We hire out mini excavators and light timber cranes, and our own depots maintain and repair them. We need a hydraulic log grapple with a powered rotator to hang under these machines.

1. Lift 500 kg, and hold single logs from 150 mm diameter upward. The jaws must open to 800 mm.
2. Turn without end in both directions, with a rated torque of 240 N·m and a working speed of 180°/s. The rotator must be of the one-tonne hanging class.
3. Run on the machine's oil: relief valve at 170 bar, and up to 20 l/min to either function. Full flow must not harm the rotator. There are four hoses with G3/8 swivel nuts for a 60° cone, and no electrical supply.
4. Hang freely from the machine's link, which has a 25 mm pin and takes an eye 42 mm wide.
5. Weigh no more than 65 kg complete, as the machines are small.
6. Need no more than 1,050 mm of height, at any point of the jaws' swing. Measure no more than 330 mm along the log, as we also lift half-metre firewood.
7. Open or shut fully within one second at 20 l/min.
8. Last one million grips at full pressure, outdoors all year, in mud and frost.
9. Be repairable in our depots with hand tools and a press. Jaw joints must take grease from an ordinary gun and have renewable wearing surfaces. The pins of the jaw drive must come out without taking the jaws off.
10. Quantity: 300 a year.

The maker should be a general fabrication and machine shop, with cutting, forming, welding, machining, grinding and painting in house, and outside suppliers for castings, forgings, mouldings, heat treatment, plating and hydraulic components.

The designer's answer:

**What a 500 kg log asks of the jaws**

I set the jaw pivots 430 mm apart. A log in the shut jaws hangs midway, so it tries to open them with 500 × 9.81 × 0.215 = 1,055 N·m in all. At 170 bar a 40 mm piston pushes 17 × 1,257 = 21.4 kN. With the jaws shut, their levers give arms of 32 and 29 mm, together 1,310 N·m. A 32 mm piston would give 840 N·m and let the log go.

At mid-swing the levers work at their full 58 mm and give 1,235 N·m a jaw. If one jaw is blocked it can receive both shares, 2,470 N·m. These two torques size the steelwork. At 20 l/min the rod moves 265 mm/s, so its 160 mm stroke takes 0.6 s.

**One floating cylinder, lying down**

An upright cylinder in the frame could drive both jaws. With this bore and stroke it measures 368 mm between pins at its shortest, and the frame has 154 mm between pivots and top plate. The grapple would grow by some 210 mm, to about 1,150 mm, over the limit. A cylinder for each jaw doubles hoses and seals, and the jaws would still need something to keep them in step.

So one cylinder lies across the frame and pushes the two jaws' levers apart. A 12 mm plate link runs from the outer jaw's cylinder pin to a pin under the inner jaw's pivot and makes them move together. Near shut, with the outer jaw blocked, it takes 21.4 × 29.3 / 22.8 = 27.5 kN. It humps over the outer pivot sleeve, which it clears by about 2 mm.

**Jaws that nest**

Each jaw has two 8 mm tines. The inner pair is 232 mm wide and passes between the outer pair, which stands 246 mm apart inside and 262 mm outside. The inner jaw leads by up to 4°, so it slides over the outer jaw's tip plate. The jaws swing about 90° and are meant to press a 150 mm log against the frame's lower edges.

**Getting the torque from lever to tine**

The pivot pins carry no torque, so it all passes from the levers along a cross tube. Each tine takes 1,235 / 2 / 0.0703 = 8.8 kN at the tube, 93 mm from the lever on the outer jaw: 817 N·m of bending. Even a solid 35 mm bar would see 194 MPa, too much beside a weld for a million grips. A larger tube would help, but every lever eye would grow with it. I keep a 35 × 8 tube and weld an 8 mm rib, 50 mm deep, on edge beneath it. The section modulus at the tube's top becomes 18,200 mm³ and the stress 45 MPa. The rib's lower edge sees 70 MPa and runs unbroken under the levers. With one jaw blocked, both stresses about double.

**A folded frame**

Two 6 mm side plates fold inward to a 12 mm top plate. At one tonne each carries 5 kN, some 52 mm outside its upper weld. If the 110 mm upper edge took that 260 N·m alone, it would see 394 MPa, above yield. Two ribs, 20 mm deep, bring it to about 130 MPa.

Each jaw turns on two 25 mm pins. Each pin passes through tine and bronze bush into the jaw's sleeve, so it is held on both sides of the bush. Shim rings take up welding errors.

**Turning without end**

Endless turning rules out a rack. A geared motor would take every jerk of a swinging log through its teeth. A vane motor drives directly: two lobes of radii 38 and 44 mm, 50 mm high, displace 2π(44² − 38²) × 50 = 155 cm³ a turn, or 418 N·m in theory at 170 bar. A single lobe would push the rotor sideways with 17 × 76 × 50 = 65 kN; two opposite lobes cancel that.

I expect 350 N·m stalled and 300 N·m at 120°/s. The carrier could send 20 l/min, so a 1.8 mm jet in each turning line holds the flow to about 15 l/min. Of the 50 N·m lost at 120°/s, the jets take 18 and drag takes 32. At 180°/s the jets' part grows with the square of the speed, to 41, and drag in proportion, to 48. That leaves 350 − 41 − 48 = 261 N·m. A stator 40 mm high, with 1.6 mm jets, would give four fifths of that, 209 N·m, and miss the rated torque.

The load hangs on a needle thrust bearing, a 40 mm shaft and a 20 mm cross bolt. Oil over the whole sealed face could part the housing with 153 kN at most. Eight M8 bolts at 40 N·m clamp with about 200 kN.

**Oil to the jaws**

Two ring galleries round the shaft, parted by three sliding seals, feed two bores down to nipples below the rotator. Two DN8 hoses go from there to the cylinder and turn with the frame. They are delivered stowed in the frame and are connected for work.

**Making 300 a year**

Flat pieces are laser-cut S355, which needs no tooling and leaves outlines free. Bosses and sleeves are turned. Pin holes are reamed in line after welding, because welding moves them. Pins are induction-hardened 42CrMo4, ground to run in bronze.

The rotator head is sand-cast ductile iron, as its lug, port block and flange would waste much bar; it needs draft and a machined lower face. The lower plate, gland and piston are turned from cast bar. We have no cam grinder, so the stator track is hard-milled last in steel bought at 450 HB. Rotor and vanes are ground 0.04 mm lower than the stator.

**Assembly and depot repair**

The inner jaw's levers are welded and reamed before its tines go on, because the tines cover the link pin's axis. Cylinder and link are pinned between the jaws, the frame is lowered over them, and the four pivot pins go in. The rotator is built upside down. A chosen shim leaves 0.01 to 0.02 mm of end float.

Each pivot pin is welded to a keeper held by one M8 screw. With the jaws shut, the cylinder pins lie clear of the side plates and come out through 26 mm holes in the tines. The link pin, 51 mm long, is drawn into the 60 mm between the levers. Nine grease nipples serve jaws, link, cylinder and hanger.

**Check against the brief**

- *Payload, 500 kg:* met by calculation only with the jaws shut, 1,310 against 1,055 N·m at 170 bar. A log this heavy holds the jaws open and also wedges them apart; the torque for that is to be worked out over the swing, then tested.
- *Logs from 150 mm:* not yet shown. As drawn, a 150 mm log only just reaches the frame when the piston stops. The shut gap must be worked out with weld errors and play, and the tines reshaped if it is too wide. Thinner poles hold only in bundles.
- *Opening, 800 mm:* met, about 800 mm with the rod fully in.
- *Rotation:* endless, met. 240 N·m at 180°/s is open, as the 261 N·m at 170 bar rests on my guess of 350 N·m stalled. It is to be tested; if it falls short, stator, rotor and vanes must be taller.
- *Hanging class, one tonne:* met by calculation for a straight pull; the cross bolt sees 32 MPa with the stall torque added. The shaft is not rated for prying or for a load at one jaw's tip.
- *Full flow:* to be tested. The jets keep it to about 15 l/min, but that still allows about 580°/s unloaded. The carrier's turning valve must therefore be set near 5 l/min when the grapple is hung, if the buyer agrees; if not, the head needs a flow regulator, which is not in the model.
- *Hoses and hanger:* met, with four G3/8 cones, a 25 mm bore and a 42 mm eye; nothing is electric.
- *Mass, 65 kg:* my budget is 50 kg; the pieces add up to an estimated 56 kg. Within the limit, to be weighed.
- *Height and depth:* met, 938 mm at the lowest point of the swing and 288 mm over the screw heads.
- *One second:* met by calculation, 0.6 s to shut and less to open.
- *One million grips:* to be tested. I estimate 1.3 million at the worst lever seam. Grips with one jaw blocked must be reckoned in too. The pivot sleeves' estimated peak of 200 MPa is too much if it lies beside a weld; this must be worked out, and the sleeve strengthened if so.
- *Frost:* to be tested. The vane springs are reckoned for oil at 0 °C; colder oil may delay the vanes. Stronger springs must be worked out for it before release.
- *Mud:* to be tested. Rod and shaft have wipers; the jaw pins have no seals and rely on grease.
- *Repair:* pins, bushes and greasing met; lifting the cylinder out past the frame is to be tried. The rotator's journals run directly in the iron housings, so wear there means a new housing.
- *Quantity:* suited to 300 a year; no piece needs a press tool.

One more question remains for the buyer. The rotator has no brake, so leakage can let it creep; the rate must be measured and the buyer asked whether it will do.

One need is missed: the grapple has no load-holding valve, so a burst jaw hose releases the log. Before release, a pilot-operated check valve must be fitted directly on the cylinder's base port. Its room in the frame over the whole stroke, and its pilot line from the rod side, are still to be worked out, and the model lacks this valve.

design.py (build123d, millimetres) builds the pieces and their assembly, and ends with product, the parts list, where each made piece names the folder of its shop programs. Its other words: bodies: what moves as one, the first standing still; joins: how the copies of a body hold; joints: a tree, each at 0 in the pose drawn; stops: copies that meet at the end of a range; loops: pins that close a linkage; followers: pushed along until they touch; springs: their two ends; cables: drawn only; order: each copy with the way it comes from, and how far; show: about six seconds of the product at work; stands: false if it is held, hung or bolted down; mounted: what a wall, door or bench holds; slack: loose by nature, but captive; part_of: the larger machine; carries: the load of its use; yearly: how many are made in a year; spec: the ratings, loads, sizes and flows of such a product; drives: what moves each axis; tools: tool points with their payload. Part 1 of 3:

FILE: design.py
"""Hydraulic log grapple, 800 mm opening, on a one-tonne vane rotator.

One floating cylinder pushes the levers of both jaws apart to shut them; a humped link keeps the jaws in step.
The narrow inner jaw leads by up to 4 degrees, so that it nests over the outer jaw's tip plate.
The jaws swing about 90 degrees and press logs from 150 mm up against the frame's lower edges.
"""

from math import acos, atan2, cos, degrees, dist, radians, sin, tan

from build123d import *


UP = (Align.CENTER, Align.CENTER, Align.MIN)
DOWN = (Align.CENTER, Align.CENTER, Align.MAX)

# ---- Fits and standard faces
EDGE = 0.5  # broken edges and lead-ins
LEAD = 1
SEAL_LEAD_L = 3  # with LEAD, the 18 degree ramp that a seal climbs
RUN = 0.05  # play of oiled running fits
PRESS = 0.06  # bushes in their seats
WELD_PLAY = 0.4  # cut holes round the pieces welded into them
PIN_HOLE = 25
PIN_D = PIN_HOLE - 0.08
BUSH_SEAT = 30
BUSH_BORE = PIN_HOLE + PRESS  # closes to 25 in its seat
PORT_D, PORT_PITCH, PORT_DRILL = 13.157, 1.337, 11.8  # G1/4, ISO 228
PORT_THREAD, PORT_DEPTH, STUD_L = 12.5, 15.5, 12  # ISO 1179
UNION_D, UNION_PITCH, UNION_L = 16.662, 1.337, 12  # G3/8 with a 60 degree cone, ISO 8434-6
CONE_D, CONE_PITCH, CONE_HEX = 16, 1.5, 19  # 10L, M16 x 1.5 with a 24 degree cone, ISO 8434-1
DUCT_D = 5
GREASE_D = 6  # M6 grease nipples, DIN 71412
CORE = {6: 5, 8: 6.8}  # tap drills

# ---- Linkage. Points of a jaw are (outward, up) from its pivot.
PIVOT_X, PIVOT_Z = 215, 450
CYLINDER_PIN = (-29, 50)
CROSS_TUBE = (68, 18)
LINK_PIN = (17, -51)  # on the inner jaw
SHUT_ANGLE = {1: 86, -1: 90}  # of the outer and the inner jaw at the end of the stroke
EYE_X, EYE_Z = PIVOT_X + CYLINDER_PIN[0], PIVOT_Z + CYLINDER_PIN[1]
LINK_X, LINK_Z = -PIVOT_X - LINK_PIN[0], PIVOT_Z + LINK_PIN[1]

# ---- Frame
SIDE_T, SIDE_Y, SIDE_END_R = 6, 103, 28
BEND_Z, BEND_R, ROOF_ANGLE, SHOULDER_X = 537, 14, 37, 194
TOP_L, TOP_W, TOP_T, TOP_Z = 110, 96, 12, 616
TOP_HOLE_D, TOP_HOLE_PITCH = 6, (92, 38)
ROOF_L = (SIDE_Y - SIDE_T - BEND_R * (1 - cos(radians(ROOF_ANGLE))) - TOP_W / 2) / sin(radians(ROOF_ANGLE))
ROOF_TOP_Z = BEND_Z + BEND_R * sin(radians(ROOF_ANGLE)) + ROOF_L * cos(radians(ROOF_ANGLE))
RIB_X, RIB_DEPTH, RIB_FOOT_Z, RIB_FOOT_W = 35, 20, 510, 8
SOCKET_D, SOCKET_H, SOCKET_BORE = 60, 50, 40.2
SOCKET_PILOT_D, SOCKET_PILOT_L = 50, 8
CROSS_BOLT_Z, CROSS_BOLT_X, CROSS_HOLE_D, CROSS_SHANK_L = 642, -48, 20, 81
CROSS_BOLT_D = CROSS_HOLE_D - 0.1
CROSS_THREAD, CROSS_PITCH, CROSS_THREAD_L, CROSS_NECK_D = 18, 1.5, 20, 15.7
FRAME_BOSS_D, FRAME_BOSS_PILOT, FRAME_BOSS_L = 46, 40, 22
FRAME_GREASE_AT, FRAME_GREASE_DIP = 15, 30  # from the frame's outer face; outward and so far down, past the side plate's end
FLANGE_BUSH_D, FLANGE_BUSH_T, GREASE_HOLE_D = 42, 2.5, 4

# ---- Jaws
PLATE_T = 8
OUTER_Y, INNER_Y = 131, 116  # outer faces of the tines
# A tine's edge: tip, two arcs up the belly, heel, crown, three arcs down the back, and the flat for the tip plate.
OUTER_TINE = dict(
    tip=[(180, -450), (174, -428)],
    belly=[(210, -310), (176, -193), (85, -105), (-43, -38)],
    heel=[(-64, -19), (-68, 8), (-58, 52), (-49, 69), (-31, 77)],
    back=[(10, 77), (50, 66), (135, 13), (225, -82), (277, -200), (269, -332)],
    flat=(209, -426),
)
INNER_TINE = dict(
    tip=[(171, -450), (163, -438)],
    belly=[(192, -320), (170, -195), (95, -118), (-40, -49)],
    heel=[(-63, -28), (-68, 2), (-57, 54), (-47, 72), (-27, 78)],
    back=[(12, 72), (50, 58), (130, 8), (226, -100), (267, -215), (257, -335)],
    flat=(207, -424),
)
LOG_SEAT = (194, -227)  # the point of the outer tines' belly that lies under the rotator when the jaws are shut
ACCESS_D = 26  # the cylinder pins go in through these
TIP_PLATE_W, TIP_BEVEL = 100, 4
TUBE_D, TUBE_MOUTH_D = 35, 25
TUBE_WALL, TUBE_MOUTH_L = 8, 30  # the wall behind the open ends
TUBE_RIB_DEPTH, TUBE_RIB_END = 50, 30  # under the tube, at the levers and at the tines
LEVER_WINDOW, CHEEK_WINDOW = 30, 40  # from the tube's axis, where the rib passes under a lever and under the link pin's cheeks
SLEEVE_D, SLEEVE_L, SLEEVE_COLLAR_D = 35, 156, 38
SLEEVE_FLAT, SLEEVE_FLAT_W = 14, 44  # from the axis; the rod lies 3 mm over it when the jaws are shut
PIVOT_SHIM_D, PIVOT_SHIM_T = 35, 2  # leaves 0.5 of the 2.5 mm between bush and jaw
LEVER_Y, LINK_GAP = 30, 17  # inner faces of the cylinder levers; room for the link
THIRD_Y = LEVER_Y + PLATE_T + LINK_GAP
LEVER_TUBE_R, LEVER_PIN_R, LEVER_PIVOT_R = 26, 24, 27
PIN_BOSS_D, PIN_BOSS_L = 38, 16
LOCK_D, LOCK_HOLE_D, LOCK_AT, LOCK_L = 6, 6.4, 10, 50
PIN_PROUD = 2
TINE_BOSS_D, TINE_BOSS_L = 45, OUTER_Y - INNER_Y
KEEPER_T, KEEPER_R, KEEPER_END_R, KEEPER_L, KEEPER_HOLE_D = 6, 21, 17, 39, 9
KEEPER_BORE = PIN_HOLE + WELD_PLAY / 2
KEEPER_ANGLE = {1: 71, -1: 45}  # above the outward level, on the outer and the inner jaw
KEEPER_SCREW_D, KEEPER_SCREW_L, WASHER_T = 8, 16, 1.6
PIVOT_PIN_L, PIVOT_PIN_PROUD, PIN_BEVEL = 93, 1, 5  # the bevel leaves a weld groove 4 deep in the keeper
LOCKED_END_Y = LEVER_Y + PLATE_T + PIN_BOSS_L + PIN_PROUD
ROD_PIN_L = 2 * LOCKED_END_Y - PIN_PROUD
BASE_PIN_L = ROD_PIN_L + PLATE_T + LINK_GAP
LINK_PIN_L = THIRD_Y + PLATE_T + PIN_BOSS_L + PIN_PROUD - LEVER_Y
PIN_LOCK_AT = PIN_BOSS_L + PIN_PROUD - LOCK_AT
PULLER_D, PULLER_THREAD, PULLER_DEPTH = 8, 12, 16
SOCKET_WELD, TUBE_WELD, WELD_CROWN = 6, 5, 1  # legs of the fillets
TUBE_RIB_ROOM = TUBE_WELD + 2  # clears the seams round the tube

# ---- Link, from the cylinder's base pin
# At 170 bar with one jaw blocked it takes 26 kN of pull or 28 kN of push: 72 MPa across an eye, 210 MPa in the hollow under the hump.
LINK_T, LINK_EYE_R = 12, 30
LINK_L = dist((EYE_X, EYE_Z), (LINK_X, LINK_Z))
LINK_TILT = degrees(atan2(EYE_Z - LINK_Z, EYE_X - LINK_X))
LINK_END = (-LINK_L, 0)
HUMP, HUMP_R = (-60, 39), 21
LINK_HOLLOWS = dict(waist=(-200, 170, -150), neck=(38 - LINK_L, 52, -30), under=(-54, -30, -24))  # centres and radii
LINK_GREASE_ANGLES = (40, 220)  # off the line of the pins, where an eye does not bend
EYE_BUSH_L = 15

# ---- Cylinder 40/25-160. Places are x, with the rod 4 mm out.
BORE, BARREL_D, ROD_D, STROKE, ROD_OUT = 40, 50, 25, 160, 4
ROD_GROUND_D = ROD_D - 0.08  # before its 0.02 of hard chrome
EYE_D, ROD_EYE_W, BASE_EYE_W, EYE_SEAT, EYE_SEAT_D = 48, 50, 36, 20, 25.2
SPACER_D, SPACER_BORE, SPACER_PLAY = 36, 25.3, 0.5
BARREL_X, BARREL_L = -142, 258
GROUND_TO, RUN_OUT_D = 232, 41  # the ground bore ends in a run-out behind the piston's travel
CAP_SPIGOT_L, CAP_CONE_L = 7, 6
WELD_BEVEL, WELD_DEPTH = 2, 4  # each flank of the V between barrel and cap; the spigot backs its root
CAP_L = CAP_SPIGOT_L + EYE_X - EYE_SEAT - BARREL_X - BARREL_L
GLAND_D, GLAND_HEAD_L, GLAND_DEPTH = 56, 10, 30
GLAND_THREAD, GLAND_PITCH, GLAND_THREAD_L, RELIEF_W = 44, 1.5, 15, 3.15
GLAND_SPIGOT_D = BORE - 2 * RUN  # with room for the pull of the port's weld
GLAND_NECK_D, BARREL_RELIEF_D, BARREL_LEAD_L = 41.5, 44.4, 3
GLAND_RING_AT, GLAND_RING_D, GLAND_RING_W = 23.5, 36, 3.15  # O-ring 35 x 2.5
BACK_UP_T = 1.4  # the ring behind it, on the side away from the oil
SPANNER_HOLE_D, SPANNER_HOLE_R, SPANNER_HOLE_DEPTH = 5, 22, 5
SQUEEZE = 0.6  # by which a seal's free section is more than its room
SEAL_SECTION, SEAL_W, LIP_SEAL_H, WIPER_W = 4, 6.3, 5.7, 5  # rod and shaft seals, ISO 5597 and ISO 6195 housings
ROD_SEAL_AT = 15  # from the gland's nose
PISTON_D, PISTON_L, STOP_D, STOP_L = 39.5, 32, 34, 7
GUIDE_D, GUIDE_W, GUIDE_AT = 36.9, 4, (4, 24)  # ISO 10766
PISTON_SEAL_D, PISTON_SEAL_W = 32.5, 3.2  # ISO 7425-1
STUB_D, STUB_PITCH, STUB_L, STUB_THREAD_L, STUB_RELIEF_D = 16, 1.5, 54, 21, 13.7
PISTON_BORE, STUB_RING_AT, STUB_RING_D, STUB_RING_W = 17, 10, 14.6, 2  # O-ring 14 x 1.5
PISTON_X = BARREL_X + GLAND_DEPTH + STROKE - ROD_OUT + STOP_L
ROD_L = PISTON_X + EYE_X - EYE_SEAT
CYLINDER_PORT_X = {1: 103, -1: -109}  # base and rod side
PORT_BOSS_D, PORT_BOSS_H, PORT_SEAT_DEPTH = 22, 12, 2
ELBOW_WASHER_T, ELBOW_NUT_H, ELBOW_H, ELBOW_BODY, ELBOW_LEG, NUT_THREAD_L = 1.5, 6, 26, 16, 28, 9
ELBOW_STUD_L = 10
HOSE_D, FERRULE_D, FERRULE_L, HOSE_END_L, HOSE_GRIP, HOSE_BORE = 16, 20, 34, 62, 30, 6
HOSE_BEND_AT, HOSE_BEND_R, HOSE_BEND_ANGLE, HOSE_TAIL_D = 26, 20, 45, 10  # the swept end for the rotator

# ---- Rotator
HEAD_TURN = 8
FLANGE_D, BOLT_R, BOLTS, BOLT_D, BOLT_HOLE_D, BOLT_L = 138, 60.5, 8, 8, 9, 70
COUNTERBORE_D, COUNTERBORE_DEPTH = 13.5, 8.5
STATOR_Z, STATOR_D, STATOR_H, RECESS = 738, 110, 50, 2
CAM_MINOR, CAM_MAJOR, CAM_BLEND, CAM_DWELL = 38, 44, 22, 23  # two lobes, 155 cm3 a turn; every dwell spans a vane pitch
ROTOR_D = 2 * CAM_MINOR - 0.4
CHANNEL_R, CHANNEL_W, CHANNEL_DEPTH = 47.5, 3, 5
NOTCH_R, NOTCH_W, NOTCH_FROM, NOTCH_TO = 43, 12, 29, 58
NOTCHES = [(NOTCH_FROM, NOTCH_TO), (180 - NOTCH_TO, 180 - NOTCH_FROM), (180 + NOTCH_FROM, 180 + NOTCH_TO)]
FACE_RING_R, FACE_RING_W, FACE_RING_DEPTH = 52, 3, 1.5  # O-ring 102 x 2
DOWEL_D, DOWEL_L, DOWEL_R, DOWEL_DEPTH = 5, 12, 45, 8
DOWEL_SEAT_D = DOWEL_D - 0.03  # tight in the head
HEAD_Z, PLATE_Z = STATOR_Z + STATOR_H - RECESS, STATOR_Z + RECESS
HEAD_FLANGE_T, FIELD_R, FIELD_H, DRAFT, CAST_FILLET = 16, 57, 1, 2, 3
BLOCK_H, BLOCK_FALL, BLOCK_END, BLOCK_ROUND = 53, 5, (20, 31), 8
PORT_STEP, TURN_PORT_H, JAW_PORT_H, PORT_R, SPOT_D, SPOT_DEPTH = 28, 35, 38, 52, 21, 2.2
PORT_ANGLES = [180 + PORT_STEP * (k - 1.5) for k in range(4)]  # turn, open, shut, turn
TURN_PORTS = PORT_ANGLES[::3]
LUG_H, LUG_R, LUG_FOOT_W, LUG_W, CHEEK_H = 86, 31, 50, 42, 56  # hanger eye for a 25 pin: milled to 42 wide from CHEEK_H up
LUG_GREASE_H = 79
LUG_GROOVE, LUG_GROOVE_W, LUG_DRAFT, LUG_ROUND = 4, (19, 26), 1.2, 2
GUSSET_X, GUSSET_W, GUSSET_TOP_W = 52, 36, 28
GUARD_SCREW_D, GUARD_SCREW_L, GUARD_BOSS_D, GUARD_BOSS_H = 8, 16, 16, 22
FEED_R, FEED_SLOT, FEED_W, FEED_DEPTH, FEED_PORT_DEPTH = 36, (36, 45), 8, 4, 20
RESTRICTOR_D, RESTRICTOR_L, RESTRICTOR_TAP_L = 6, 7, 9
ORIFICE_D, JET_BORE, JET_BORE_DEPTH = 1.8, 2.5, 6
JET_HEAD_D, JET_HEAD_L, JET_SLOT, JET_NECK_D, JET_NECK_W = 7.5, 2.5, 1.5, 4.6, 1.5
SLANT_DUCT_R = 47  # where the slanted duct crosses its port's axis
PORT_RELIEF, PORT_RELIEF_W, PORT_RELIEF_RAMP = 0.3, 5.6, 0.8  # keeps the swivel seals off the ducts' mouths as they go in
DRAIN_D, DRAIN_R, DRAIN_ANGLE, DRAIN_POCKET_D, DRAIN_POCKET_H = 4, 23.5, 60, 25, 3
VALVE_D, VALVE_L, VALVE_SEAT_L, VALVE_PILOT_D, VALVE_PILOT_L = 5.5, 7.3, 8, 5.3, 9
PLATE_T_LOWER, HUB_D, HUB_L = 19, 72, 24
HUB_FOOT_D, HUB_FOOT_L = 100, 10  # a cone that keeps the plate from dishing under the oil
BEARING_D, BEARING_H, RACE_T, SHIM_T, BEARING_SEAT_D = 60, 7.5, 3.5, 0.2, 60.3  # AXK 4060; the thick washer spans the vane slots
SHAFT_SEAL_AT, SUPPORT_T = 27, 1.5
SHAFT_Z, SHAFT_L, SHAFT_D, JOURNAL_D = 618, 219, 40, 36  # shaft end: 40 with a 20 cross pin
SIDE_PLAY, JOURNAL_ROOM = 0.02, 1.5
JOURNAL_DEPTH = SHAFT_Z + SHAFT_L + JOURNAL_ROOM - HEAD_Z
BEARING_SEAT = RECESS + BEARING_H + SHIM_T - SIDE_PLAY
ROTOR_Z, ROTOR_H = STATOR_Z + SIDE_PLAY, STATOR_H - 2 * SIDE_PLAY
VANES, SLOT_W, SLOT_R, VANE_L = 8, 7, 21.5, 15  # a vane's back stays over the thrust washer, which closes the room behind it
ROOT_D = 9  # the oil bends the rotor's teeth both ways, so each slot ends in a reamed hole
ROOT_R = SLOT_R + ROOT_D / 2
LIP_R, LIP_GROOVE_W, LIP_GROOVE_DEPTH, LIP_DROP = 1, 3, 1.5, 0.09  # the two lips touch the cam off the vane's middle
SPRING_D, SPRING_WIRE, SPRING_HOLE_D, SPRING_PITCH, SPRING_SEAT_R, VANE_POCKET = 4, 0.6, 4.3, 22, 14, 10
BALANCE_HOLE_D = 2.5  # five lead the oil between the lips behind the vane
GALLERY_Z, GALLERY_D, GALLERY_W = (812, 825), 31, 5
SWIVEL_SEAL_Z, SWIVEL_SEAL_D, SWIVEL_SEAL_W = (805.5, 818.5, 831.5), 28.5, 3.2  # ISO 7425-1
OILWAY_D, OILWAY_X, PLUG_L, LOWER_PLUG_Z = 9, 6.5, 8, 660
NIPPLE_Z, NIPPLE_SEAT, NIPPLE_THREAD, NIPPLE_DEPTH = 684, 17, 10.5, 12.7
NIPPLE_D, NIPPLE_L, NIPPLE_HEX, NIPPLE_HEX_L, NIPPLE_BORE = 18.8, 59, 19, 10, 6
NIPPLE_NECK_D, UNION_NECK_D, NECK_W, BONDED_SEAL_T = 11.2, 14.7, 2.5, 2
ADAPTER_COLLAR, ADAPTER_HEX, ADAPTER_HEX_L, UNION_HEX, UNION_SEAL_D = 3, 19, 7, 22, 23.8
CAP_D, CAP_H, CAP_AT = 19.4, 10.5, 3  # a dust cap bottoms on its union's end, clear of the bonded seal
SOFT_PRESS = 0.4  # caps, plugs and wipers


def polar(r, angle):
    return r * cos(radians(angle)), r * sin(radians(angle))


def round_step(d, z0, z1, mode=Mode.ADD):
    """A round length on the piece's z axis."""
    with Locations((0, 0, min(z0, z1))):
        Cylinder(d / 2, abs(z1 - z0), align=UP, mode=mode)


def ring_groove(d0, d1, z0, width):
    """A square groove between two diameters."""
    with BuildSketch(Plane.XZ) as section:
        with Locations((min(d0, d1) / 2, z0)):
            Rectangle(abs(d1 - d0) / 2, width, align=(Align.MIN, Align.MIN))
    revolve(section.sketch, Axis.Z, mode=Mode.SUBTRACT)


def drilled(at, along, d, depth, point=140):
    """A drilled hole of that full depth, with the drill's point under it."""
    with Locations(Plane(at, z_dir=along)):
        Cylinder(d / 2, depth, align=UP, mode=Mode.SUBTRACT)
        if point < 180:
            with Locations((0, 0, depth)):
                Cone(d / 2, 0, d / 2 / tan(radians(point / 2)), align=UP, mode=Mode.SUBTRACT)


def countersunk(at, along, d, depth):
    """A 45 degree mouth that opens from that diameter."""
    with Locations(Plane(at, z_dir=along)):
        Cone(d / 2, d / 2 + depth, depth, align=UP, mode=Mode.SUBTRACT)


def rims(builder, *places):
    """The round edges about the z axis at these (diameter, z)."""
    circles = builder.edges().filter_by(GeomType.CIRCLE)
    return [e for e in circles for d, z in places if abs(2 * e.radius - d) < 0.01 and (e.arc_center - Vector(0, 0, z)).length < 0.01]


def belt(*discs):
    """The outline round discs (x, y, r) that are listed anticlockwise; a negative r is passed on its other side."""
    sides = []
    for (x0, y0, r0), (x1, y1, r1) in zip(discs, discs[1:] + discs[:1]):
        normal = degrees(atan2(y1 - y0, x1 - x0) - acos((r0 - r1) / dist((x0, y0), (x1, y1))))
        sides.append((Vector(x0, y0) + polar(r0, normal), Vector(x1, y1) + polar(r1, normal)))
    with BuildSketch() as outline:
        with BuildLine():
            for (a, b), (c, _) in zip(sides, sides[1:] + sides[:1]):
                Line(a, b)
                TangentArc(b, c, tangent=b - a)
        make_face()
    return outline.sketch


def plain_ring(outside, bore, length, edge=EDGE):
    with BuildPart() as ring:
        Cylinder(outside / 2, length, align=UP)
        Hole(bore / 2)
        if edge:
            chamfer(ring.edges().filter_by(GeomType.CIRCLE), edge)
    return ring.part


# ======================================================================== Frame
def make_side_plate():
    """Upright below, folded inward to the roof. Origin: midway between the pivots, on the outer face."""
    bend_y = BEND_Z - PIVOT_Z
    reach = dist((PIVOT_X, 0), (SHOULDER_X, bend_y))
    touch = Vector(PIVOT_X, 0) + polar(SIDE_END_R, degrees(atan2(bend_y, SHOULDER_X - PIVOT_X) - acos(SIDE_END_R / reach)))
    fold = Axis((0, bend_y, SIDE_T + BEND_R), (1, 0, 0))
    with BuildPart() as plate:
        with BuildSketch():
            with BuildLine():
                Line((0, -SIDE_END_R), (PIVOT_X, -SIDE_END_R))
                TangentArc((PIVOT_X, -SIDE_END_R), touch, tangent=(1, 0))
                Polyline(touch, (SHOULDER_X, bend_y), (0, bend_y))
                mirror(about=Plane.YZ)
            make_face()
            with Locations((-PIVOT_X, 0), (PIVOT_X, 0)):
                Circle((FRAME_BOSS_PILOT + WELD_PLAY) / 2, mode=Mode.SUBTRACT)
        extrude(amount=SIDE_T)
        revolve(plate.faces().sort_by(Axis.Y)[-1], fold, ROOF_ANGLE)
        with BuildSketch(Plane(Pos(fold.position) * Rot(ROOF_ANGLE, 0, 0) * Pos(0, 0, -SIDE_T - BEND_R))):
            Polygon((-SHOULDER_X, 0), (SHOULDER_X, 0), (TOP_L / 2, ROOF_L), (-TOP_L / 2, ROOF_L), align=None)
        extrude(amount=SIDE_T)
    return plate.part


def make_top_plate():
    with BuildPart() as plate:
        Box(TOP_L, TOP_W, TOP_T, align=UP)
        Hole((SOCKET_PILOT_D + WELD_PLAY) / 2)
        with GridLocations(*TOP_HOLE_PITCH, 2, 2):
            Hole(TOP_HOLE_D / 2)
    return plate.part


def make_roof_rib():
    """Carries the load's bending across the roof's folds. Origin: under the top plate, on the frame's middle plane."""
    top, upright, slope = TOP_Z - TOP_T, SIDE_Y - SIDE_T, tan(radians(ROOF_ANGLE))
    fold = Vector(upright - BEND_R, BEND_Z - top) + polar(BEND_R, ROOF_ANGLE)
    ridge = fold.X + fold.Y * slope
    inner_ridge, knee = ridge - RIB_DEPTH / cos(radians(ROOF_ANGLE)), upright - RIB_DEPTH
    with BuildPart() as rib:
        with BuildSketch() as arch:
            with BuildLine():
                Polyline((0, 0), (ridge, 0), fold)
                RadiusArc(fold, (upright, BEND_Z - top), BEND_R)
                Polyline((upright, BEND_Z - top), (upright, RIB_FOOT_Z - top), (upright - RIB_FOOT_W, RIB_FOOT_Z - top),
                         (knee, (inner_ridge - knee) / slope), (inner_ridge + RIB_DEPTH * slope, -RIB_DEPTH), (0, -RIB_DEPTH))
                mirror(about=Plane.YZ)
            make_face()
            fillet([v for v in arch.vertices() if abs(v.Y + RIB_DEPTH) < 0.01 and abs(v.X) > 1], RIB_DEPTH)
        extrude(amount=SIDE_T, dir=(0, 0, 1))
    return rib.part


def make_socket():
    """Takes the rotator's 40 mm shaft and its 20 mm cross bolt."""
    with BuildPart() as socket:
        round_step(SOCKET_D, 0, SOCKET_H)
        round_step(SOCKET_PILOT_D, -SOCKET_PILOT_L, 0)
        Hole(SOCKET_BORE / 2)
        chamfer(rims(socket, (SOCKET_D, SOCKET_H), (SOCKET_BORE, SOCKET_H), (SOCKET_PILOT_D, -SOCKET_PILOT_L), (SOCKET_BORE, -SOCKET_PILOT_L)), LEAD)
        drilled((-SOCKET_D, 0, CROSS_BOLT_Z - TOP_Z), (1, 0, 0), CROSS_HOLE_D, 2 * SOCKET_D)
    return socket.part


def make_cross_bolt():
    """A floating pin, captive between its head and a lock nut that is drawn against the shank's end; z = 0 under the head.
    Wherever it floats, the plain shank lies in both walls of the socket."""
    flats, head, _ = HEXAGON[CROSS_HOLE_D]
    tip = -CROSS_SHANK_L - CROSS_THREAD_L
    with BuildPart() as bolt:
        add(hexagon(flats, 0, head))
        round_step(CROSS_BOLT_D, -CROSS_SHANK_L, 0)
        round_step(CROSS_THREAD, tip, -CROSS_SHANK_L)
        chamfer(rims(bolt, (CROSS_THREAD, tip)), LEAD)
        ring_groove(CROSS_NECK_D, flats, -CROSS_SHANK_L - NECK_W, NECK_W)
    return bolt.part


def make_frame_boss():
    """Welded into the side plate from inside; bored for the bush after welding."""
    with BuildPart() as boss:
        round_step(FRAME_BOSS_PILOT, 0, SIDE_T)
        round_step(FRAME_BOSS_D, SIDE_T, FRAME_BOSS_L)
        Hole(BUSH_SEAT / 2)
        chamfer(rims(boss, (FRAME_BOSS_PILOT, 0), (BUSH_SEAT, 0), (FRAME_BOSS_D, FRAME_BOSS_L), (BUSH_SEAT, FRAME_BOSS_L)), EDGE)
        drilled((0, 0, FRAME_GREASE_AT), (1, 0, 0), GREASE_D, FRAME_BOSS_D)
    return boss.part


def make_pivot_bush():
    """Its flange takes the jaw's side thrust."""
    with BuildPart() as bush:
        round_step(FLANGE_BUSH_D, -FLANGE_BUSH_T, 0)
        round_step(BUSH_SEAT + PRESS, 0, FRAME_BOSS_L)
        Hole(BUSH_BORE / 2)
        chamfer(rims(bush, (FLANGE_BUSH_D, -FLANGE_BUSH_T), (BUSH_BORE, -FLANGE_BUSH_T), (BUSH_SEAT + PRESS, FRAME_BOSS_L), (BUSH_BORE, FRAME_BOSS_L)), EDGE)
        drilled((0, 0, FRAME_GREASE_AT), (1, 0, 0), GREASE_HOLE_D, BUSH_SEAT)
    return bush.part


# ======================================================================== Jaws
def tine(shape, side):
    belly, heel, back = shape["belly"], shape["heel"], shape["back"]
    with BuildPart() as plate:
        with BuildSketch():
            with BuildLine():
                Polyline(back[5], shape["flat"], *shape["tip"])
                ThreePointArc(shape["tip"][1], *belly[:2])
                ThreePointArc(*belly[1:])
                ThreePointArc(belly[3], *heel[:2])
                Line(*heel[1:3])
                ThreePointArc(*heel[2:])
                ThreePointArc(heel[4], *back[:2])
                ThreePointArc(*back[1:4])
                ThreePointArc(*back[3:])
            make_face()
        extrude(amount=PLATE_T, dir=(0, 0, 1))
        Hole(PIN_HOLE / 2)
        with Locations(CYLINDER_PIN):
            Hole(ACCESS_D / 2)
        with Locations(CROSS_TUBE):
            Hole((TUBE_D + WELD_PLAY) / 2)
        with Locations(polar(KEEPER_L, KEEPER_ANGLE[side])):
            Hole(KEEPER_SCREW_D / 2)
    return plate.part


def make_outer_tine():
    return tine(OUTER_TINE, 1)


def make_inner_tine():
    return tine(INNER_TINE, -1)


def tip_plate(tine_y):
    """Ties the two tines; its leading edge is bevelled to slide under a log."""
    with BuildPart() as plate:
        Box(2 * (tine_y - PLATE_T), TIP_PLATE_W, PLATE_T, align=(Align.CENTER, Align.MIN, Align.MIN))
        chamfer(plate.edges().filter_by(Axis.X).group_by(Axis.Z)[-1].sort_by(Axis.Y)[0], TIP_BEVEL)
    return plate.part


def make_outer_tip_plate():
    return tip_plate(OUTER_Y)


def make_inner_tip_plate():
    return tip_plate(INNER_Y)


def cross_tube(tine_y):
    """Thick where the levers bend it, and bored out at its open ends."""
    length = 2 * tine_y
    with BuildPart() as tube:
        round_step(TUBE_D, 0, length)
        Hole(TUBE_D / 2 - TUBE_WALL)
        for z in (0, length - TUBE_MOUTH_L):
            round_step(TUBE_MOUTH_D, z, z + TUBE_MOUTH_L, Mode.SUBTRACT)
        chamfer(rims(tube, *[(d, z) for d in (TUBE_D, TUBE_MOUTH_D) for z in (0, length)]), LEAD)
    return tube.part


def make_outer_cross_tube():
    return cross_tube(OUTER_Y)


def make_inner_cross_tube():
    return cross_tube(INNER_Y)


def tube_rib(tine_y, front_window):
    """Stands on edge under a cross tube, in line with the levers' push, and makes one beam with it from tine to tine. The tube's axis is x.
    It is welded to the tube and to both tines by 5 mm fillets on each side, carried round its ends; its lower edge runs unbroken under the levers."""
    end, top = tine_y - PLATE_T, TUBE_D / 2
    front, back = -THIRD_Y - PLATE_T - TUBE_RIB_ROOM, LEVER_Y + PLATE_T + TUBE_RIB_ROOM
    windows = [(front, TUBE_RIB_ROOM - LEVER_Y, front_window), (LEVER_Y - TUBE_RIB_ROOM, back, LEVER_WINDOW)]
    with BuildPart() as rib:
        with BuildSketch():
            Polygon((-end, top), (end, top), (end, top + TUBE_RIB_END), (back, top + TUBE_RIB_DEPTH), (front, top + TUBE_RIB_DEPTH), (-end, top + TUBE_RIB_END), align=None)
            with Locations((-end, top), (end, top)):
                Circle(TUBE_RIB_ROOM, mode=Mode.SUBTRACT)
            for x0, x1, depth in windows:
                with Locations(((x0 + x1) / 2, 0)):
                    RectangleRounded(x1 - x0, 2 * depth, PLATE_T / 2, mode=Mode.SUBTRACT)
        extrude(amount=PLATE_T, dir=(0, 0, 1))
    return rib.part


def make_outer_tube_rib():
    return tube_rib(OUTER_Y, LEVER_WINDOW)


def make_inner_tube_rib():
    return tube_rib(INNER_Y, CHEEK_WINDOW)


def make_pivot_sleeve():
    """Takes the inner ends of both pivot pins. Its collars space the cylinder's levers, and its flat, toward +x, lets the jaws shut."""
    with BuildPart() as sleeve:
        add(plain_ring(SLEEVE_D, PIN_HOLE, SLEEVE_L))
        with Locations((0, 0, SLEEVE_L / 2 - LEVER_Y), (0, 0, (SLEEVE_L + SLEEVE_FLAT_W) / 2)):
            add(plain_ring(SLEEVE_COLLAR_D, PIN_HOLE, LEVER_Y - SLEEVE_FLAT_W / 2, 0))
        with Locations((SLEEVE_FLAT, 0, SLEEVE_L / 2)):
            Box(SLEEVE_D, SLEEVE_D, SLEEVE_FLAT_W, align=(Align.MIN, Align.CENTER, Align.CENTER), mode=Mode.SUBTRACT)
    return sleeve.part


def lever(discs, pins):
    with BuildPart() as plate:
        extrude(belt(*discs), PLATE_T, dir=(0, 0, 1))
        Hole((SLEEVE_D + WELD_PLAY) / 2)
        with Locations(CROSS_TUBE):
            Hole((TUBE_D + WELD_PLAY) / 2)
        with Locations(*pins):
            Hole(PIN_HOLE / 2)
    return plate.part


def make_lever():
    """From the cross tube and the pivot sleeve up to the cylinder pin."""
    return lever([(*CROSS_TUBE, LEVER_TUBE_R), (*CYLINDER_PIN, LEVER_PIN_R), (0, 0, LEVER_PIVOT_R)], [CYLINDER_PIN])


def make_double_lever():
    """Up to the rod pin and down to the link pin."""
    return lever([(*CROSS_TUBE, LEVER_TUBE_R), (*CYLINDER_PIN, LEVER_PIN_R), (*LINK_PIN, LEVER_PIN_R)], [CYLINDER_PIN, LINK_PIN])


def make_link_lever():
    """The second cheek of the link pin."""
    return lever([(*CROSS_TUBE, LEVER_TUBE_R), (0, 0, LEVER_PIVOT_R), (*LINK_PIN, LEVER_PIN_R)], [LINK_PIN])


def make_pin_boss():
    return plain_ring(PIN_BOSS_D, PIN_HOLE, PIN_BOSS_L)


def make_lock_boss():
    with BuildPart() as boss:
        add(make_pin_boss())
        drilled((-PIN_BOSS_D, 0, LOCK_AT), (1, 0, 0), LOCK_HOLE_D, 2 * PIN_BOSS_D)
    return boss.part


def make_tine_boss():
    """Fills the room between an outer tine and the frame."""
    return plain_ring(TINE_BOSS_D, PIN_HOLE, TINE_BOSS_L)


def make_keeper():
    with BuildPart() as keeper:
        extrude(belt((0, 0, KEEPER_R), (KEEPER_L, 0, KEEPER_END_R)), KEEPER_T, dir=(0, 0, 1))
        Hole(KEEPER_BORE / 2)
        with Locations((KEEPER_L, 0)):
            Hole(KEEPER_HOLE_D / 2)
    return keeper.part


def plain_pin(length, bevel=LEAD):
    with BuildPart() as pin:
        Cylinder(PIN_D / 2, length, align=UP)
        chamfer(rims(pin, (PIN_D, 0)), bevel)
        chamfer(rims(pin, (PIN_D, length)), LEAD)
    return pin.part


def locked_pin(length):
    with BuildPart() as pin:
        add(plain_pin(length))
        drilled((-PIN_D, 0, PIN_LOCK_AT), (1, 0, 0), LOCK_HOLE_D, 2 * PIN_D)
    return pin.part


def make_pivot_pin():
    return plain_pin(PIVOT_PIN_L, PIN_BEVEL)


def make_rod_pin():
    return locked_pin(ROD_PIN_L)


def make_base_pin():
    return locked_pin(BASE_PIN_L)


def make_link_pin():
    """A tine stands behind it, so it is drawn out by the thread in its free end."""
    with BuildPart() as pin:
        add(locked_pin(LINK_PIN_L))
        drilled((0, 0, LINK_PIN_L), (0, 0, -1), PULLER_D, PULLER_THREAD, 180)
        drilled((0, 0, LINK_PIN_L), (0, 0, -1), CORE[PULLER_D], PULLER_DEPTH, 118)
    return pin.part


def make_link():
    """The hump gives back the depth that the hollow for the outer jaw's sleeve takes; the pins lie on the x axis."""
    waist, neck, under = LINK_HOLLOWS.values()
    with BuildPart() as link:
        extrude(belt((0, 0, LINK_EYE_R), (*HUMP, HUMP_R), waist, neck, (*LINK_END, LINK_EYE_R), under), LINK_T, dir=(0, 0, 1))
        with Locations((0, 0), LINK_END):
            Hole(BUSH_SEAT / 2)
        for eye, angle in zip(((0, 0), LINK_END), LINK_GREASE_ANGLES):
            drilled((*eye, LINK_T / 2), (*polar(1, angle), 0), GREASE_D, 2 * LINK_EYE_R)
    return link.part


def make_eye_bush():
    return plain_ring(BUSH_SEAT + PRESS, BUSH_BORE, EYE_BUSH_L)


def make_link_bush():
    with BuildPart() as bush:
        add(make_eye_bush())
        drilled((0, 0, EYE_BUSH_L / 2), (1, 0, 0), GREASE_HOLE_D, BUSH_SEAT)
    return bush.part


def make_rod_spacer():
    return plain_ring(SPACER_D, SPACER_BORE, LEVER_Y - ROD_EYE_W / 2 - SPACER_PLAY)


def make_base_spacer():
    return plain_ring(SPACER_D, SPACER_BORE, LEVER_Y - BASE_EYE_W / 2 - SPACER_PLAY)


# ======================================================================== Cylinder
def cylinder_eye(width):
    """A seat toward +x takes the rod or the base cap; the grease hole, toward +y, opens between the two bushes."""
    with BuildPart() as eye:
        add(plain_ring(EYE_D, BUSH_SEAT, width))
        drilled((EYE_SEAT, 0, width / 2), (1, 0, 0), EYE_SEAT_D, EYE_D, 180)
        drilled((0, 0, width / 2), (0, 1, 0), GREASE_D, EYE_D)
    return eye.part


def make_rod_eye():
    return cylinder_eye(ROD_EYE_W)


def make_base_eye():
    return cylinder_eye(BASE_EYE_W)


def make_barrel():
    """Tube, finished inside in one pass after welding; z = 0 at the gland's end."""
    lead_z = GLAND_THREAD_L + RELIEF_W
    with BuildPart() as barrel:
        round_step(BARREL_D, 0, BARREL_L - WELD_BEVEL)
        with Locations((0, 0, BARREL_L)):
            Cone(BARREL_D / 2, BARREL_D / 2 - WELD_DEPTH, WELD_BEVEL, align=DOWN)
        Hole(BORE / 2)
        round_step(GLAND_THREAD, 0, GLAND_THREAD_L, Mode.SUBTRACT)
        round_step(BARREL_RELIEF_D, GLAND_THREAD_L, lead_z, Mode.SUBTRACT)
        with Locations((0, 0, lead_z)):
            Cone(BORE / 2 + LEAD, BORE / 2, BARREL_LEAD_L, align=UP, mode=Mode.SUBTRACT)
        round_step(RUN_OUT_D, GROUND_TO, BARREL_L, Mode.SUBTRACT)
        for x in CYLINDER_PORT_X.values():
            drilled((BARREL_D / 2 - PORT_SEAT_DEPTH, 0, x - BARREL_X), (1, 0, 0), PORT_BOSS_D, BORE, 180)
            drilled((0, 0, x - BARREL_X), (1, 0, 0), DUCT_D, BORE)
    return barrel.part


def make_base_cap():
    """z = 0 at its inner face, which stops the rod; the long neck passes over the pivot sleeve."""
    spigot_d, cone_z = RUN_OUT_D - 0.2, CAP_SPIGOT_L + WELD_BEVEL + EDGE
    with BuildPart() as cap:
        round_step(spigot_d, 0, CAP_SPIGOT_L)
        with Locations((0, 0, CAP_SPIGOT_L)):
            Cone(BARREL_D / 2 - WELD_DEPTH, BARREL_D / 2, WELD_BEVEL, align=UP)
        round_step(BARREL_D, cone_z - EDGE, cone_z)
        with Locations((0, 0, cone_z)):
            Cone(BARREL_D / 2, ROD_D / 2, CAP_CONE_L, align=UP)
        round_step(ROD_D, cone_z + CAP_CONE_L, CAP_L)
        chamfer(rims(cap, (spigot_d, 0), (ROD_D, CAP_L)), EDGE)
    return cap.part


def make_port_boss():
    """Tapped G1/4 right through."""
    with BuildPart() as boss:
        round_step(PORT_BOSS_D, 0, PORT_BOSS_H)
        chamfer(boss.edges().filter_by(GeomType.CIRCLE), EDGE)
        Hole(PORT_D / 2)
    return boss.part


def make_gland():
    """z = 0 at the shoulder that seats on the barrel."""
    with BuildPart() as gland:
        round_step(GLAND_D, -GLAND_HEAD_L, 0)
        round_step(GLAND_THREAD, 0, GLAND_THREAD_L)
        round_step(GLAND_SPIGOT_D, GLAND_THREAD_L, GLAND_DEPTH)
        Hole(ROD_D / 2)
        round_step(ROD_D + 2 * SEAL_SECTION, -GLAND_HEAD_L, WIPER_W - GLAND_HEAD_L, Mode.SUBTRACT)
        chamfer(rims(gland, (GLAND_D, -GLAND_HEAD_L), (GLAND_THREAD, GLAND_THREAD_L), (GLAND_SPIGOT_D, GLAND_DEPTH)), LEAD)
        chamfer(rims(gland, (ROD_D, GLAND_DEPTH), (ROD_D + 2 * SEAL_SECTION, -GLAND_HEAD_L)), EDGE)
        ring_groove(GLAND_NECK_D, GLAND_D, 0, RELIEF_W)
        ring_groove(GLAND_RING_D, GLAND_D, GLAND_RING_AT - BACK_UP_T, GLAND_RING_W + BACK_UP_T)
        ring_groove(ROD_D - 1, ROD_D + 2 * SEAL_SECTION, ROD_SEAL_AT - GLAND_HEAD_L, SEAL_W)
        for y in (-SPANNER_HOLE_R, SPANNER_HOLE_R):
            drilled((0, y, -GLAND_HEAD_L), (0, 0, 1), SPANNER_HOLE_D, SPANNER_HOLE_DEPTH, 118)
    return gland.part


def make_piston():
    """z = 0 at the rod's shoulder; the collar in front ends the stroke on the gland."""
    with BuildPart() as piston:
        round_step(PISTON_D, 0, PISTON_L)
        round_step(STOP_D, -STOP_L, 0)
        Hole(PISTON_BORE / 2)
        round_step(ROD_D + 1, -STOP_L, 0, Mode.SUBTRACT)
        chamfer(rims(piston, (PISTON_D, 0), (PISTON_D, PISTON_L), (STOP_D, -STOP_L), (ROD_D + 1, -STOP_L), (PISTON_BORE, 0), (PISTON_BORE, PISTON_L)), EDGE)
        for z in GUIDE_AT:
            ring_groove(GUIDE_D, BORE, z, GUIDE_W)
        ring_groove(PISTON_SEAL_D, BORE, (PISTON_L - PISTON_SEAL_W) / 2, PISTON_SEAL_W)
    return piston.part


def make_rod():
    """z = 0 at the piston's shoulder."""
    with BuildPart() as rod:
        round_step(ROD_GROUND_D, -ROD_L, 0)
        round_step(PISTON_BORE - RUN, 0, STUB_L - STUB_THREAD_L)
        round_step(STUB_D, 0, STUB_L)
        chamfer(rims(rod, (ROD_GROUND_D, -ROD_L), (ROD_GROUND_D, 0), (STUB_D, STUB_L)), LEAD)
        ring_groove(STUB_RING_D, ROD_D, STUB_RING_AT, STUB_RING_W)
        ring_groove(STUB_RELIEF_D, ROD_D, STUB_L - STUB_THREAD_L - RELIEF_W, RELIEF_W)
    return rod.part


# ======================================================================== Rotator
def lug_outline(r):
    """Seen along the hanger pin."""
    lean = radians(DRAFT)
    with BuildSketch() as outline:
        with BuildLine():
            foot, touch = r / cos(lean) + (LUG_H - RECESS) * tan(lean), (r * cos(lean), LUG_H + r * sin(lean))
            Polyline((-touch[0], touch[1]), (-foot, RECESS), (foot, RECESS), touch)
            ThreePointArc(touch, (0, LUG_H + r), (-touch[0], touch[1]))
        make_face()
    return outline.sketch


def head_casting(stock=0):
    """Flange, port block, hanger lug and gusset as cast; stock is added under and round the flange."""
    field_z, top = HEAD_FLANGE_T + FIELD_H, LUG_H + LUG_R + 1
    with BuildPart() as lug:
        for way in (1, -1):
            floor, rim = (Plane.YZ.offset(way * w / 2) for w in LUG_GROOVE_W)
            loft([floor * lug_outline(LUG_R - LUG_GROOVE), rim * lug_outline(LUG_R)], ruled=True)
            extrude(rim * lug_outline(LUG_R), LUG_R, dir=(way, 0, 0))
        extrude(Plane.YZ * lug_outline(LUG_R - LUG_GROOVE), LUG_GROOVE_W[0] / 2, both=True)
        with BuildSketch(Plane.XZ):
            Trapezoid(LUG_FOOT_W, top, 90 - LUG_DRAFT, align=(Align.CENTER, Align.MIN))
        extrude(amount=FLANGE_D, both=True, mode=Mode.INTERSECT)
        fillet([e for e in lug.edges() if abs(e.center().X) > LUG_W / 2 and e.center().Z > HEAD_FLANGE_T], LUG_ROUND)
    with BuildPart() as block:
        corner_r = (PORT_R + SPOT_DEPTH) / cos(radians(PORT_STEP / 2))
        corners = [polar(corner_r, PORT_ANGLES[0] + PORT_STEP * (k - 0.5)) for k in range(5)]
        with BuildSketch(Plane.XY.offset(HEAD_FLANGE_T)):
            Polygon(BLOCK_END, *corners, (BLOCK_END[0], -BLOCK_END[1]), align=None)
        extrude(amount=BLOCK_H, taper=DRAFT)
        with BuildSketch(Plane.YZ):
            Polygon((-PORT_R, 0), (PORT_R, 0), (PORT_R, BLOCK_H - BLOCK_FALL), (0, BLOCK_H), (-PORT_R, BLOCK_H - BLOCK_FALL), align=None)
        extrude(amount=FLANGE_D, both=True, mode=Mode.INTERSECT)
        fillet([e for e in block.edges() if e.center().Z > JAW_PORT_H and abs(e.center().Y) > BLOCK_END[1] and e.length > BLOCK_H - BLOCK_FALL], BLOCK_ROUND)
    with BuildPart() as gusset:
        with BuildSketch(Plane.XY.offset(HEAD_FLANGE_T)):
            Rectangle(GUSSET_X, GUSSET_W, align=(Align.MIN, Align.CENTER))
        with BuildSketch(Plane.XY.offset(BLOCK_H + RECESS)):
            Rectangle(BLOCK_END[0], GUSSET_TOP_W, align=(Align.MIN, Align.CENTER))
        loft(ruled=True)
    footed = []
    for upright in (lug, block, gusset):
        with BuildPart() as foot:
            round_step(FLANGE_D + 2 * stock, -stock, field_z)
            add(upright.part)
            fillet([e for e in foot.edges().filter_by_position(Axis.Z, field_z - 0.01, field_z + 0.01) if e.length < FLANGE_D], CAST_FILLET)
        footed.append(foot.part)
    with BuildPart() as head:
        add(footed)
        fillet([e for e in head.edges() if LUG_W / 2 < e.center().X < LUG_FOOT_W / 2 and abs(e.center().Y) < GUSSET_W / 2 and 2 * field_z < e.center().Z < LUG_H], LUG_ROUND)
        with BuildSketch(Plane.XZ):
            Polygon((FIELD_R, HEAD_FLANGE_T), (FLANGE_D, HEAD_FLANGE_T), (FLANGE_D, field_z + CAST_FILLET), (FIELD_R - FIELD_H / 2, field_z + CAST_FILLET), align=None)
        revolve(axis=Axis.Z, mode=Mode.SUBTRACT)
        with BuildSketch(Plane.XY.offset(RECESS)):
            with Locations((0, BOLT_R)):
                Circle(GUARD_BOSS_D / 2)
        extrude(amount=GUARD_BOSS_H - RECESS + stock, taper=DRAFT)
    return head.part


def port_line(angle, rise=0):
    """The middle of a head port's face, and the way inward."""
    return (*polar(PORT_R, angle), (TURN_PORT_H if angle in TURN_PORTS else JAW_PORT_H) + rise), (*polar(-1, angle), 0)

def gallery_ducts():
    """From the two middle ports to the ring galleries: start, way and length of each."""
    low, high = (z - HEAD_Z for z in GALLERY_Z)
    slope = (JAW_PORT_H - low) / (SLANT_DUCT_R - JOURNAL_D / 2)
    start, way = port_line(PORT_ANGLES[1], slope * (PORT_R - SLANT_DUCT_R))
    length = PORT_R - JOURNAL_D / 2 + DUCT_D
    return [(start, tuple(Vector(*way[:2], -slope).normalized()), length), (*port_line(PORT_ANGLES[2], high - JAW_PORT_H), length)]


def port_relief(gallery_z):
    """The corners (d, z) of the shallow, ramped groove in which a duct meets the head's bore."""
    z, half = gallery_z - HEAD_Z, PORT_RELIEF_W / 2
    return [(JOURNAL_D, z - half - PORT_RELIEF_RAMP), *[(JOURNAL_D + 2 * PORT_RELIEF, z + way * half) for way in (-1, 1)], (JOURNAL_D, z + half + PORT_RELIEF_RAMP)]


DRAIN_POCKET = polar(DRAIN_POCKET_D / 2, DRAIN_ANGLE)


def bolt_circle():
    return [polar(BOLT_R, 360 / BOLTS * (k + 0.5)) for k in range(BOLTS)]


def make_rotator_head():
    """z = 0 under the flange; the ports face -x and the hanger pin lies along x."""
    with BuildPart() as head:
        add(head_casting())
        round_step(STATOR_D, 0, RECESS, Mode.SUBTRACT)
        round_step(JOURNAL_D, 0, JOURNAL_DEPTH, Mode.SUBTRACT)
        with Locations((0, 0, RECESS)):
            Cone(JOURNAL_D / 2 + LEAD, JOURNAL_D / 2, SEAL_LEAD_L, align=UP, mode=Mode.SUBTRACT)
        with BuildSketch(Plane.XZ):
            for z in GALLERY_Z:
                Polygon(*[(d / 2, h) for d, h in port_relief(z)], align=None)
        revolve(axis=Axis.Z, mode=Mode.SUBTRACT)
        # Oil that weeps past the top seal goes back to the motor through a check valve, and cannot press on the shaft's end
        drilled((*DRAIN_POCKET, JOURNAL_DEPTH), (0, 0, -1), DRAIN_POCKET_D, DRAIN_POCKET_H, 180)
        for d, depth in ((DRAIN_D, JOURNAL_DEPTH - DRAIN_POCKET_H - RECESS), (VALVE_PILOT_D, VALVE_PILOT_L), (VALVE_D, VALVE_SEAT_L)):
            drilled((*polar(DRAIN_R, DRAIN_ANGLE), RECESS), (0, 0, 1), d, depth)
        chamfer(rims(head, (STATOR_D, 0), (FLANGE_D, 0)), EDGE)
        ring_groove(2 * FACE_RING_R - FACE_RING_W, 2 * FACE_RING_R + FACE_RING_W, RECESS, FACE_RING_DEPTH)
        with Locations(*bolt_circle()):
            Hole(BOLT_D / 2)
        with Locations((0, BOLT_R)):
            Hole(GUARD_SCREW_D / 2)
        drilled((-DOWEL_R, 0, RECESS), (0, 0, 1), DOWEL_SEAT_D, DOWEL_DEPTH)
        for angle in PORT_ANGLES:
            outer = angle in TURN_PORTS
            at, way = port_line(angle)
            drilled(at, -Vector(way), SPOT_D, FLANGE_D, 180)
            drilled(at, way, PORT_D, PORT_THREAD, 180)
            drilled(at, way, PORT_DRILL, FEED_PORT_DEPTH if outer else PORT_DEPTH)
            if outer:  # down through a restrictor to the stator's notch
                with BuildSketch(Plane.XY.offset(RECESS)):
                    with Locations(polar(sum(FEED_SLOT) / 2, angle)):
                        SlotCenterToCenter(FEED_SLOT[1] - FEED_SLOT[0], FEED_W, rotation=angle)
                extrude(amount=FEED_DEPTH, mode=Mode.SUBTRACT)
                drilled((*polar(FEED_R, angle), 0), (0, 0, 1), DUCT_D, TURN_PORT_H)
                drilled((*polar(FEED_R, angle), 0), (0, 0, 1), RESTRICTOR_D, RECESS + FEED_DEPTH + RESTRICTOR_TAP_L, 180)
        for at, way, length in gallery_ducts():
            drilled(at, way, DUCT_D, length, 118)
        drilled((-FLANGE_D / 2, 0, LUG_H), (1, 0, 0), BUSH_SEAT, FLANGE_D)
        for way in (1, -1):
            with Locations((way * LUG_W, 0, CHEEK_H)):
                Box(LUG_W, FLANGE_D, LUG_H, align=UP, mode=Mode.SUBTRACT)
        drilled((0, 0, LUG_GREASE_H), (0, -1, 0), GREASE_D, LUG_R)
    return head.part


def cam_bore():
    """Two lobes: a dwell at the minor radius, a straight ramp, a blend and a dwell at the major radius."""
    blend_angle = CAM_DWELL + degrees(acos((CAM_MINOR - CAM_BLEND) / (CAM_MAJOR - CAM_BLEND)))
    ramp_end = Vector(polar(CAM_MAJOR - CAM_BLEND, blend_angle)) + polar(CAM_BLEND, CAM_DWELL)
    with BuildSketch() as bore:
        with BuildLine():
            CenterArc((0, 0), CAM_MINOR, 0, CAM_DWELL)
            Line(polar(CAM_MINOR, CAM_DWELL), ramp_end)
            RadiusArc(ramp_end, polar(CAM_MAJOR, blend_angle), -CAM_BLEND)
            CenterArc((0, 0), CAM_MAJOR, blend_angle, 90 - blend_angle)
            mirror(about=Plane.YZ)
            mirror(about=Plane.XZ)
        make_face()
    return bore.sketch


def make_stator_ring():
    """In each face a half-ring channel joins the notches of two opposite ramps: the upper one turns the shaft one way, the lower one back.
    The third notch of the upper face takes the second feed, which goes down the ramp to the lower channel."""
    slots = [(CHANNEL_R, NOTCH_TO - 180, NOTCH_FROM, CHANNEL_W), *[(NOTCH_R, start, end, NOTCH_W) for start, end in NOTCHES]]
    with BuildPart() as ports:
        with BuildSketch():
            for r, start, end, width in slots:
                SlotArc(Edge.make_circle(r, start_angle=start, end_angle=end), width)
        extrude(amount=-CHANNEL_DEPTH)
        fillet(ports.edges().group_by(Axis.Z)[0], EDGE)
    with BuildPart() as stator:
        round_step(STATOR_D - RUN, 0, STATOR_H)
        chamfer(stator.edges().filter_by(GeomType.CIRCLE), EDGE)
        extrude(cam_bore(), STATOR_H, dir=(0, 0, 1), mode=Mode.SUBTRACT)
        with Locations((0, 0, STATOR_H), Rot(180, 0, 0)):
            add(ports.part, mode=Mode.SUBTRACT)
        drilled((-DOWEL_R, 0, STATOR_H), (0, 0, -1), DOWEL_D, DOWEL_DEPTH)
    return stator.part


def make_lower_plate():
    """z = 0 at its upper face."""
    bottom, seal_d = -PLATE_T_LOWER - HUB_L, SHAFT_D + 2 * SEAL_SECTION
    with BuildPart() as plate:
        round_step(FLANGE_D, -PLATE_T_LOWER, 0)
        round_step(HUB_D, bottom, -PLATE_T_LOWER)
        with Locations((0, 0, -PLATE_T_LOWER)):
            Cone(HUB_D / 2, HUB_FOOT_D / 2, HUB_FOOT_L, align=DOWN)
        Hole(SHAFT_D / 2)
        round_step(STATOR_D, -RECESS, 0, Mode.SUBTRACT)
        round_step(BEARING_SEAT_D, -BEARING_SEAT, 0, Mode.SUBTRACT)
        round_step(seal_d, bottom, bottom + WIPER_W, Mode.SUBTRACT)
        chamfer(rims(plate, (FLANGE_D, 0), (HUB_D, bottom)), LEAD)
        chamfer(rims(plate, (FLANGE_D, -PLATE_T_LOWER), (STATOR_D, 0), (SHAFT_D, -BEARING_SEAT), (seal_d, bottom)), EDGE)
        ring_groove(SHAFT_D - 1, seal_d, -SHAFT_SEAL_AT - SEAL_W - SUPPORT_T, SEAL_W + SUPPORT_T)
        ring_groove(2 * FACE_RING_R - FACE_RING_W, 2 * FACE_RING_R + FACE_RING_W, -RECESS - FACE_RING_DEPTH, FACE_RING_DEPTH)
        with Locations(*[Plane((*p, -PLATE_T_LOWER), z_dir=(0, 0, -1)) for p in bolt_circle()]):
            CounterBoreHole(BOLT_HOLE_D / 2, COUNTERBORE_D / 2, COUNTERBORE_DEPTH)
    return plate.part


VANE_ANGLES = [HEAD_TURN + 360 / VANES * (k + 0.5) for k in range(VANES)]
SPRING_Z = [STATOR_Z + (STATOR_H + way * SPRING_PITCH) / 2 for way in (-1, 1)]


def make_rotator_shaft():
    """z = 0 at its lower end. Each gallery feeds one oilway, and each oilway one nipple."""
    rotor_z = ROTOR_Z - SHAFT_Z
    with BuildPart() as shaft:
        Cone((SHAFT_D - RUN) / 2 - LEAD, (SHAFT_D - RUN) / 2, SEAL_LEAD_L, align=UP)
        round_step(SHAFT_D - RUN, SEAL_LEAD_L, rotor_z)
        round_step(ROTOR_D, rotor_z, rotor_z + ROTOR_H)
        round_step(JOURNAL_D - RUN, rotor_z + ROTOR_H, SHAFT_L)
        chamfer(rims(shaft, (JOURNAL_D - RUN, SHAFT_L)), LEAD)
        for z in GALLERY_Z:
            ring_groove(GALLERY_D, JOURNAL_D, z - SHAFT_Z - GALLERY_W / 2, GALLERY_W)
        for z in SWIVEL_SEAL_Z:
            ring_groove(SWIVEL_SEAL_D, JOURNAL_D, z - SHAFT_Z - SWIVEL_SEAL_W / 2, SWIVEL_SEAL_W)
        with BuildSketch(Plane.XY.offset(rotor_z)):
            with PolarLocations(ROOT_R, VANES, VANE_ANGLES[0]):
                Circle(ROOT_D / 2)
                Rectangle(CAM_MINOR, SLOT_W, align=(Align.MIN, Align.CENTER))
        extrude(amount=ROTOR_H, mode=Mode.SUBTRACT)
        for angle in VANE_ANGLES:
            for z in SPRING_Z:
                drilled((*polar(ROOT_R, angle), z - SHAFT_Z), (*polar(-1, angle), 0), SPRING_HOLE_D, ROOT_R - SPRING_SEAT_R)
        drilled((-SHAFT_D, 0, CROSS_BOLT_Z - SHAFT_Z), (1, 0, 0), CROSS_HOLE_D, 2 * SHAFT_D)
        for way, z in zip((-1, 1), GALLERY_Z):
            drilled((way * OILWAY_X, 0, 0), (0, 0, 1), OILWAY_D, SHAFT_L)
            drilled((way * OILWAY_X, 0, z - SHAFT_Z), (way, 0, 0), GALLERY_W - 0.5, JOURNAL_D)
            seat = (way * NIPPLE_SEAT, 0, NIPPLE_Z - SHAFT_Z)
            for d, z in ((SPOT_D, NIPPLE_Z), (CROSS_HOLE_D, CROSS_BOLT_Z)):  # the shaft seal passes over both mouths
                countersunk((way * NIPPLE_SEAT, 0, z - SHAFT_Z), (way, 0, 0), d, SHAFT_D / 2 - NIPPLE_SEAT)
            drilled(seat, (-way, 0, 0), PORT_D, NIPPLE_THREAD, 180)
            drilled(seat, (-way, 0, 0), PORT_DRILL, NIPPLE_DEPTH)
    return shaft.part


def make_vane():
    """Its two sealing lips point to +z and its length lies along x."""
    thick = SLOT_W - RUN
    with BuildPart() as vane:
        Box(ROTOR_H, thick, VANE_L, align=UP)
        fillet(vane.edges().filter_by(Axis.X).group_by(Axis.Z)[-1], LIP_R)
        chamfer(vane.edges().filter_by(Axis.X).group_by(Axis.Z)[0], EDGE)
        with Locations((0, 0, VANE_L)):
            Box(ROTOR_H, LIP_GROOVE_W, LIP_GROOVE_DEPTH, align=DOWN, mode=Mode.SUBTRACT)
        for x in (-SPRING_PITCH / 2, SPRING_PITCH / 2):
            drilled((x, 0, 0), (0, 0, 1), SPRING_HOLE_D, VANE_POCKET)
        with GridLocations(SPRING_PITCH / 4, 0, 5, 1):
            Hole(BALANCE_HOLE_D / 2)
    return vane.part


def make_restrictor():
    """A slotted M6 jet; z = 0 under its head."""
    with BuildPart() as jet:
        round_step(JET_HEAD_D, -JET_HEAD_L, 0)
        round_step(RESTRICTOR_D, 0, RESTRICTOR_L)
        Hole(ORIFICE_D / 2)
        drilled((0, 0, RESTRICTOR_L), (0, 0, -1), JET_BORE, JET_BORE_DEPTH)
        chamfer(rims(jet, (RESTRICTOR_D, RESTRICTOR_L)), EDGE)
        ring_groove(JET_NECK_D, JET_HEAD_D, 0, JET_NECK_W)
        with Locations((0, 0, -JET_HEAD_L)):
            Box(2 * JET_HEAD_D, JET_SLOT, JET_SLOT, align=UP, mode=Mode.SUBTRACT)
    return jet.part


def union_cone(z, bore):
    """The 60 degree seat in the mouth of a G3/8 union."""
    mouth = UNION_D - 3
    with Locations((0, 0, z)):
        Cone(bore / 2, mouth / 2, (mouth - bore) / 2 / tan(radians(30)), align=DOWN, mode=Mode.SUBTRACT)
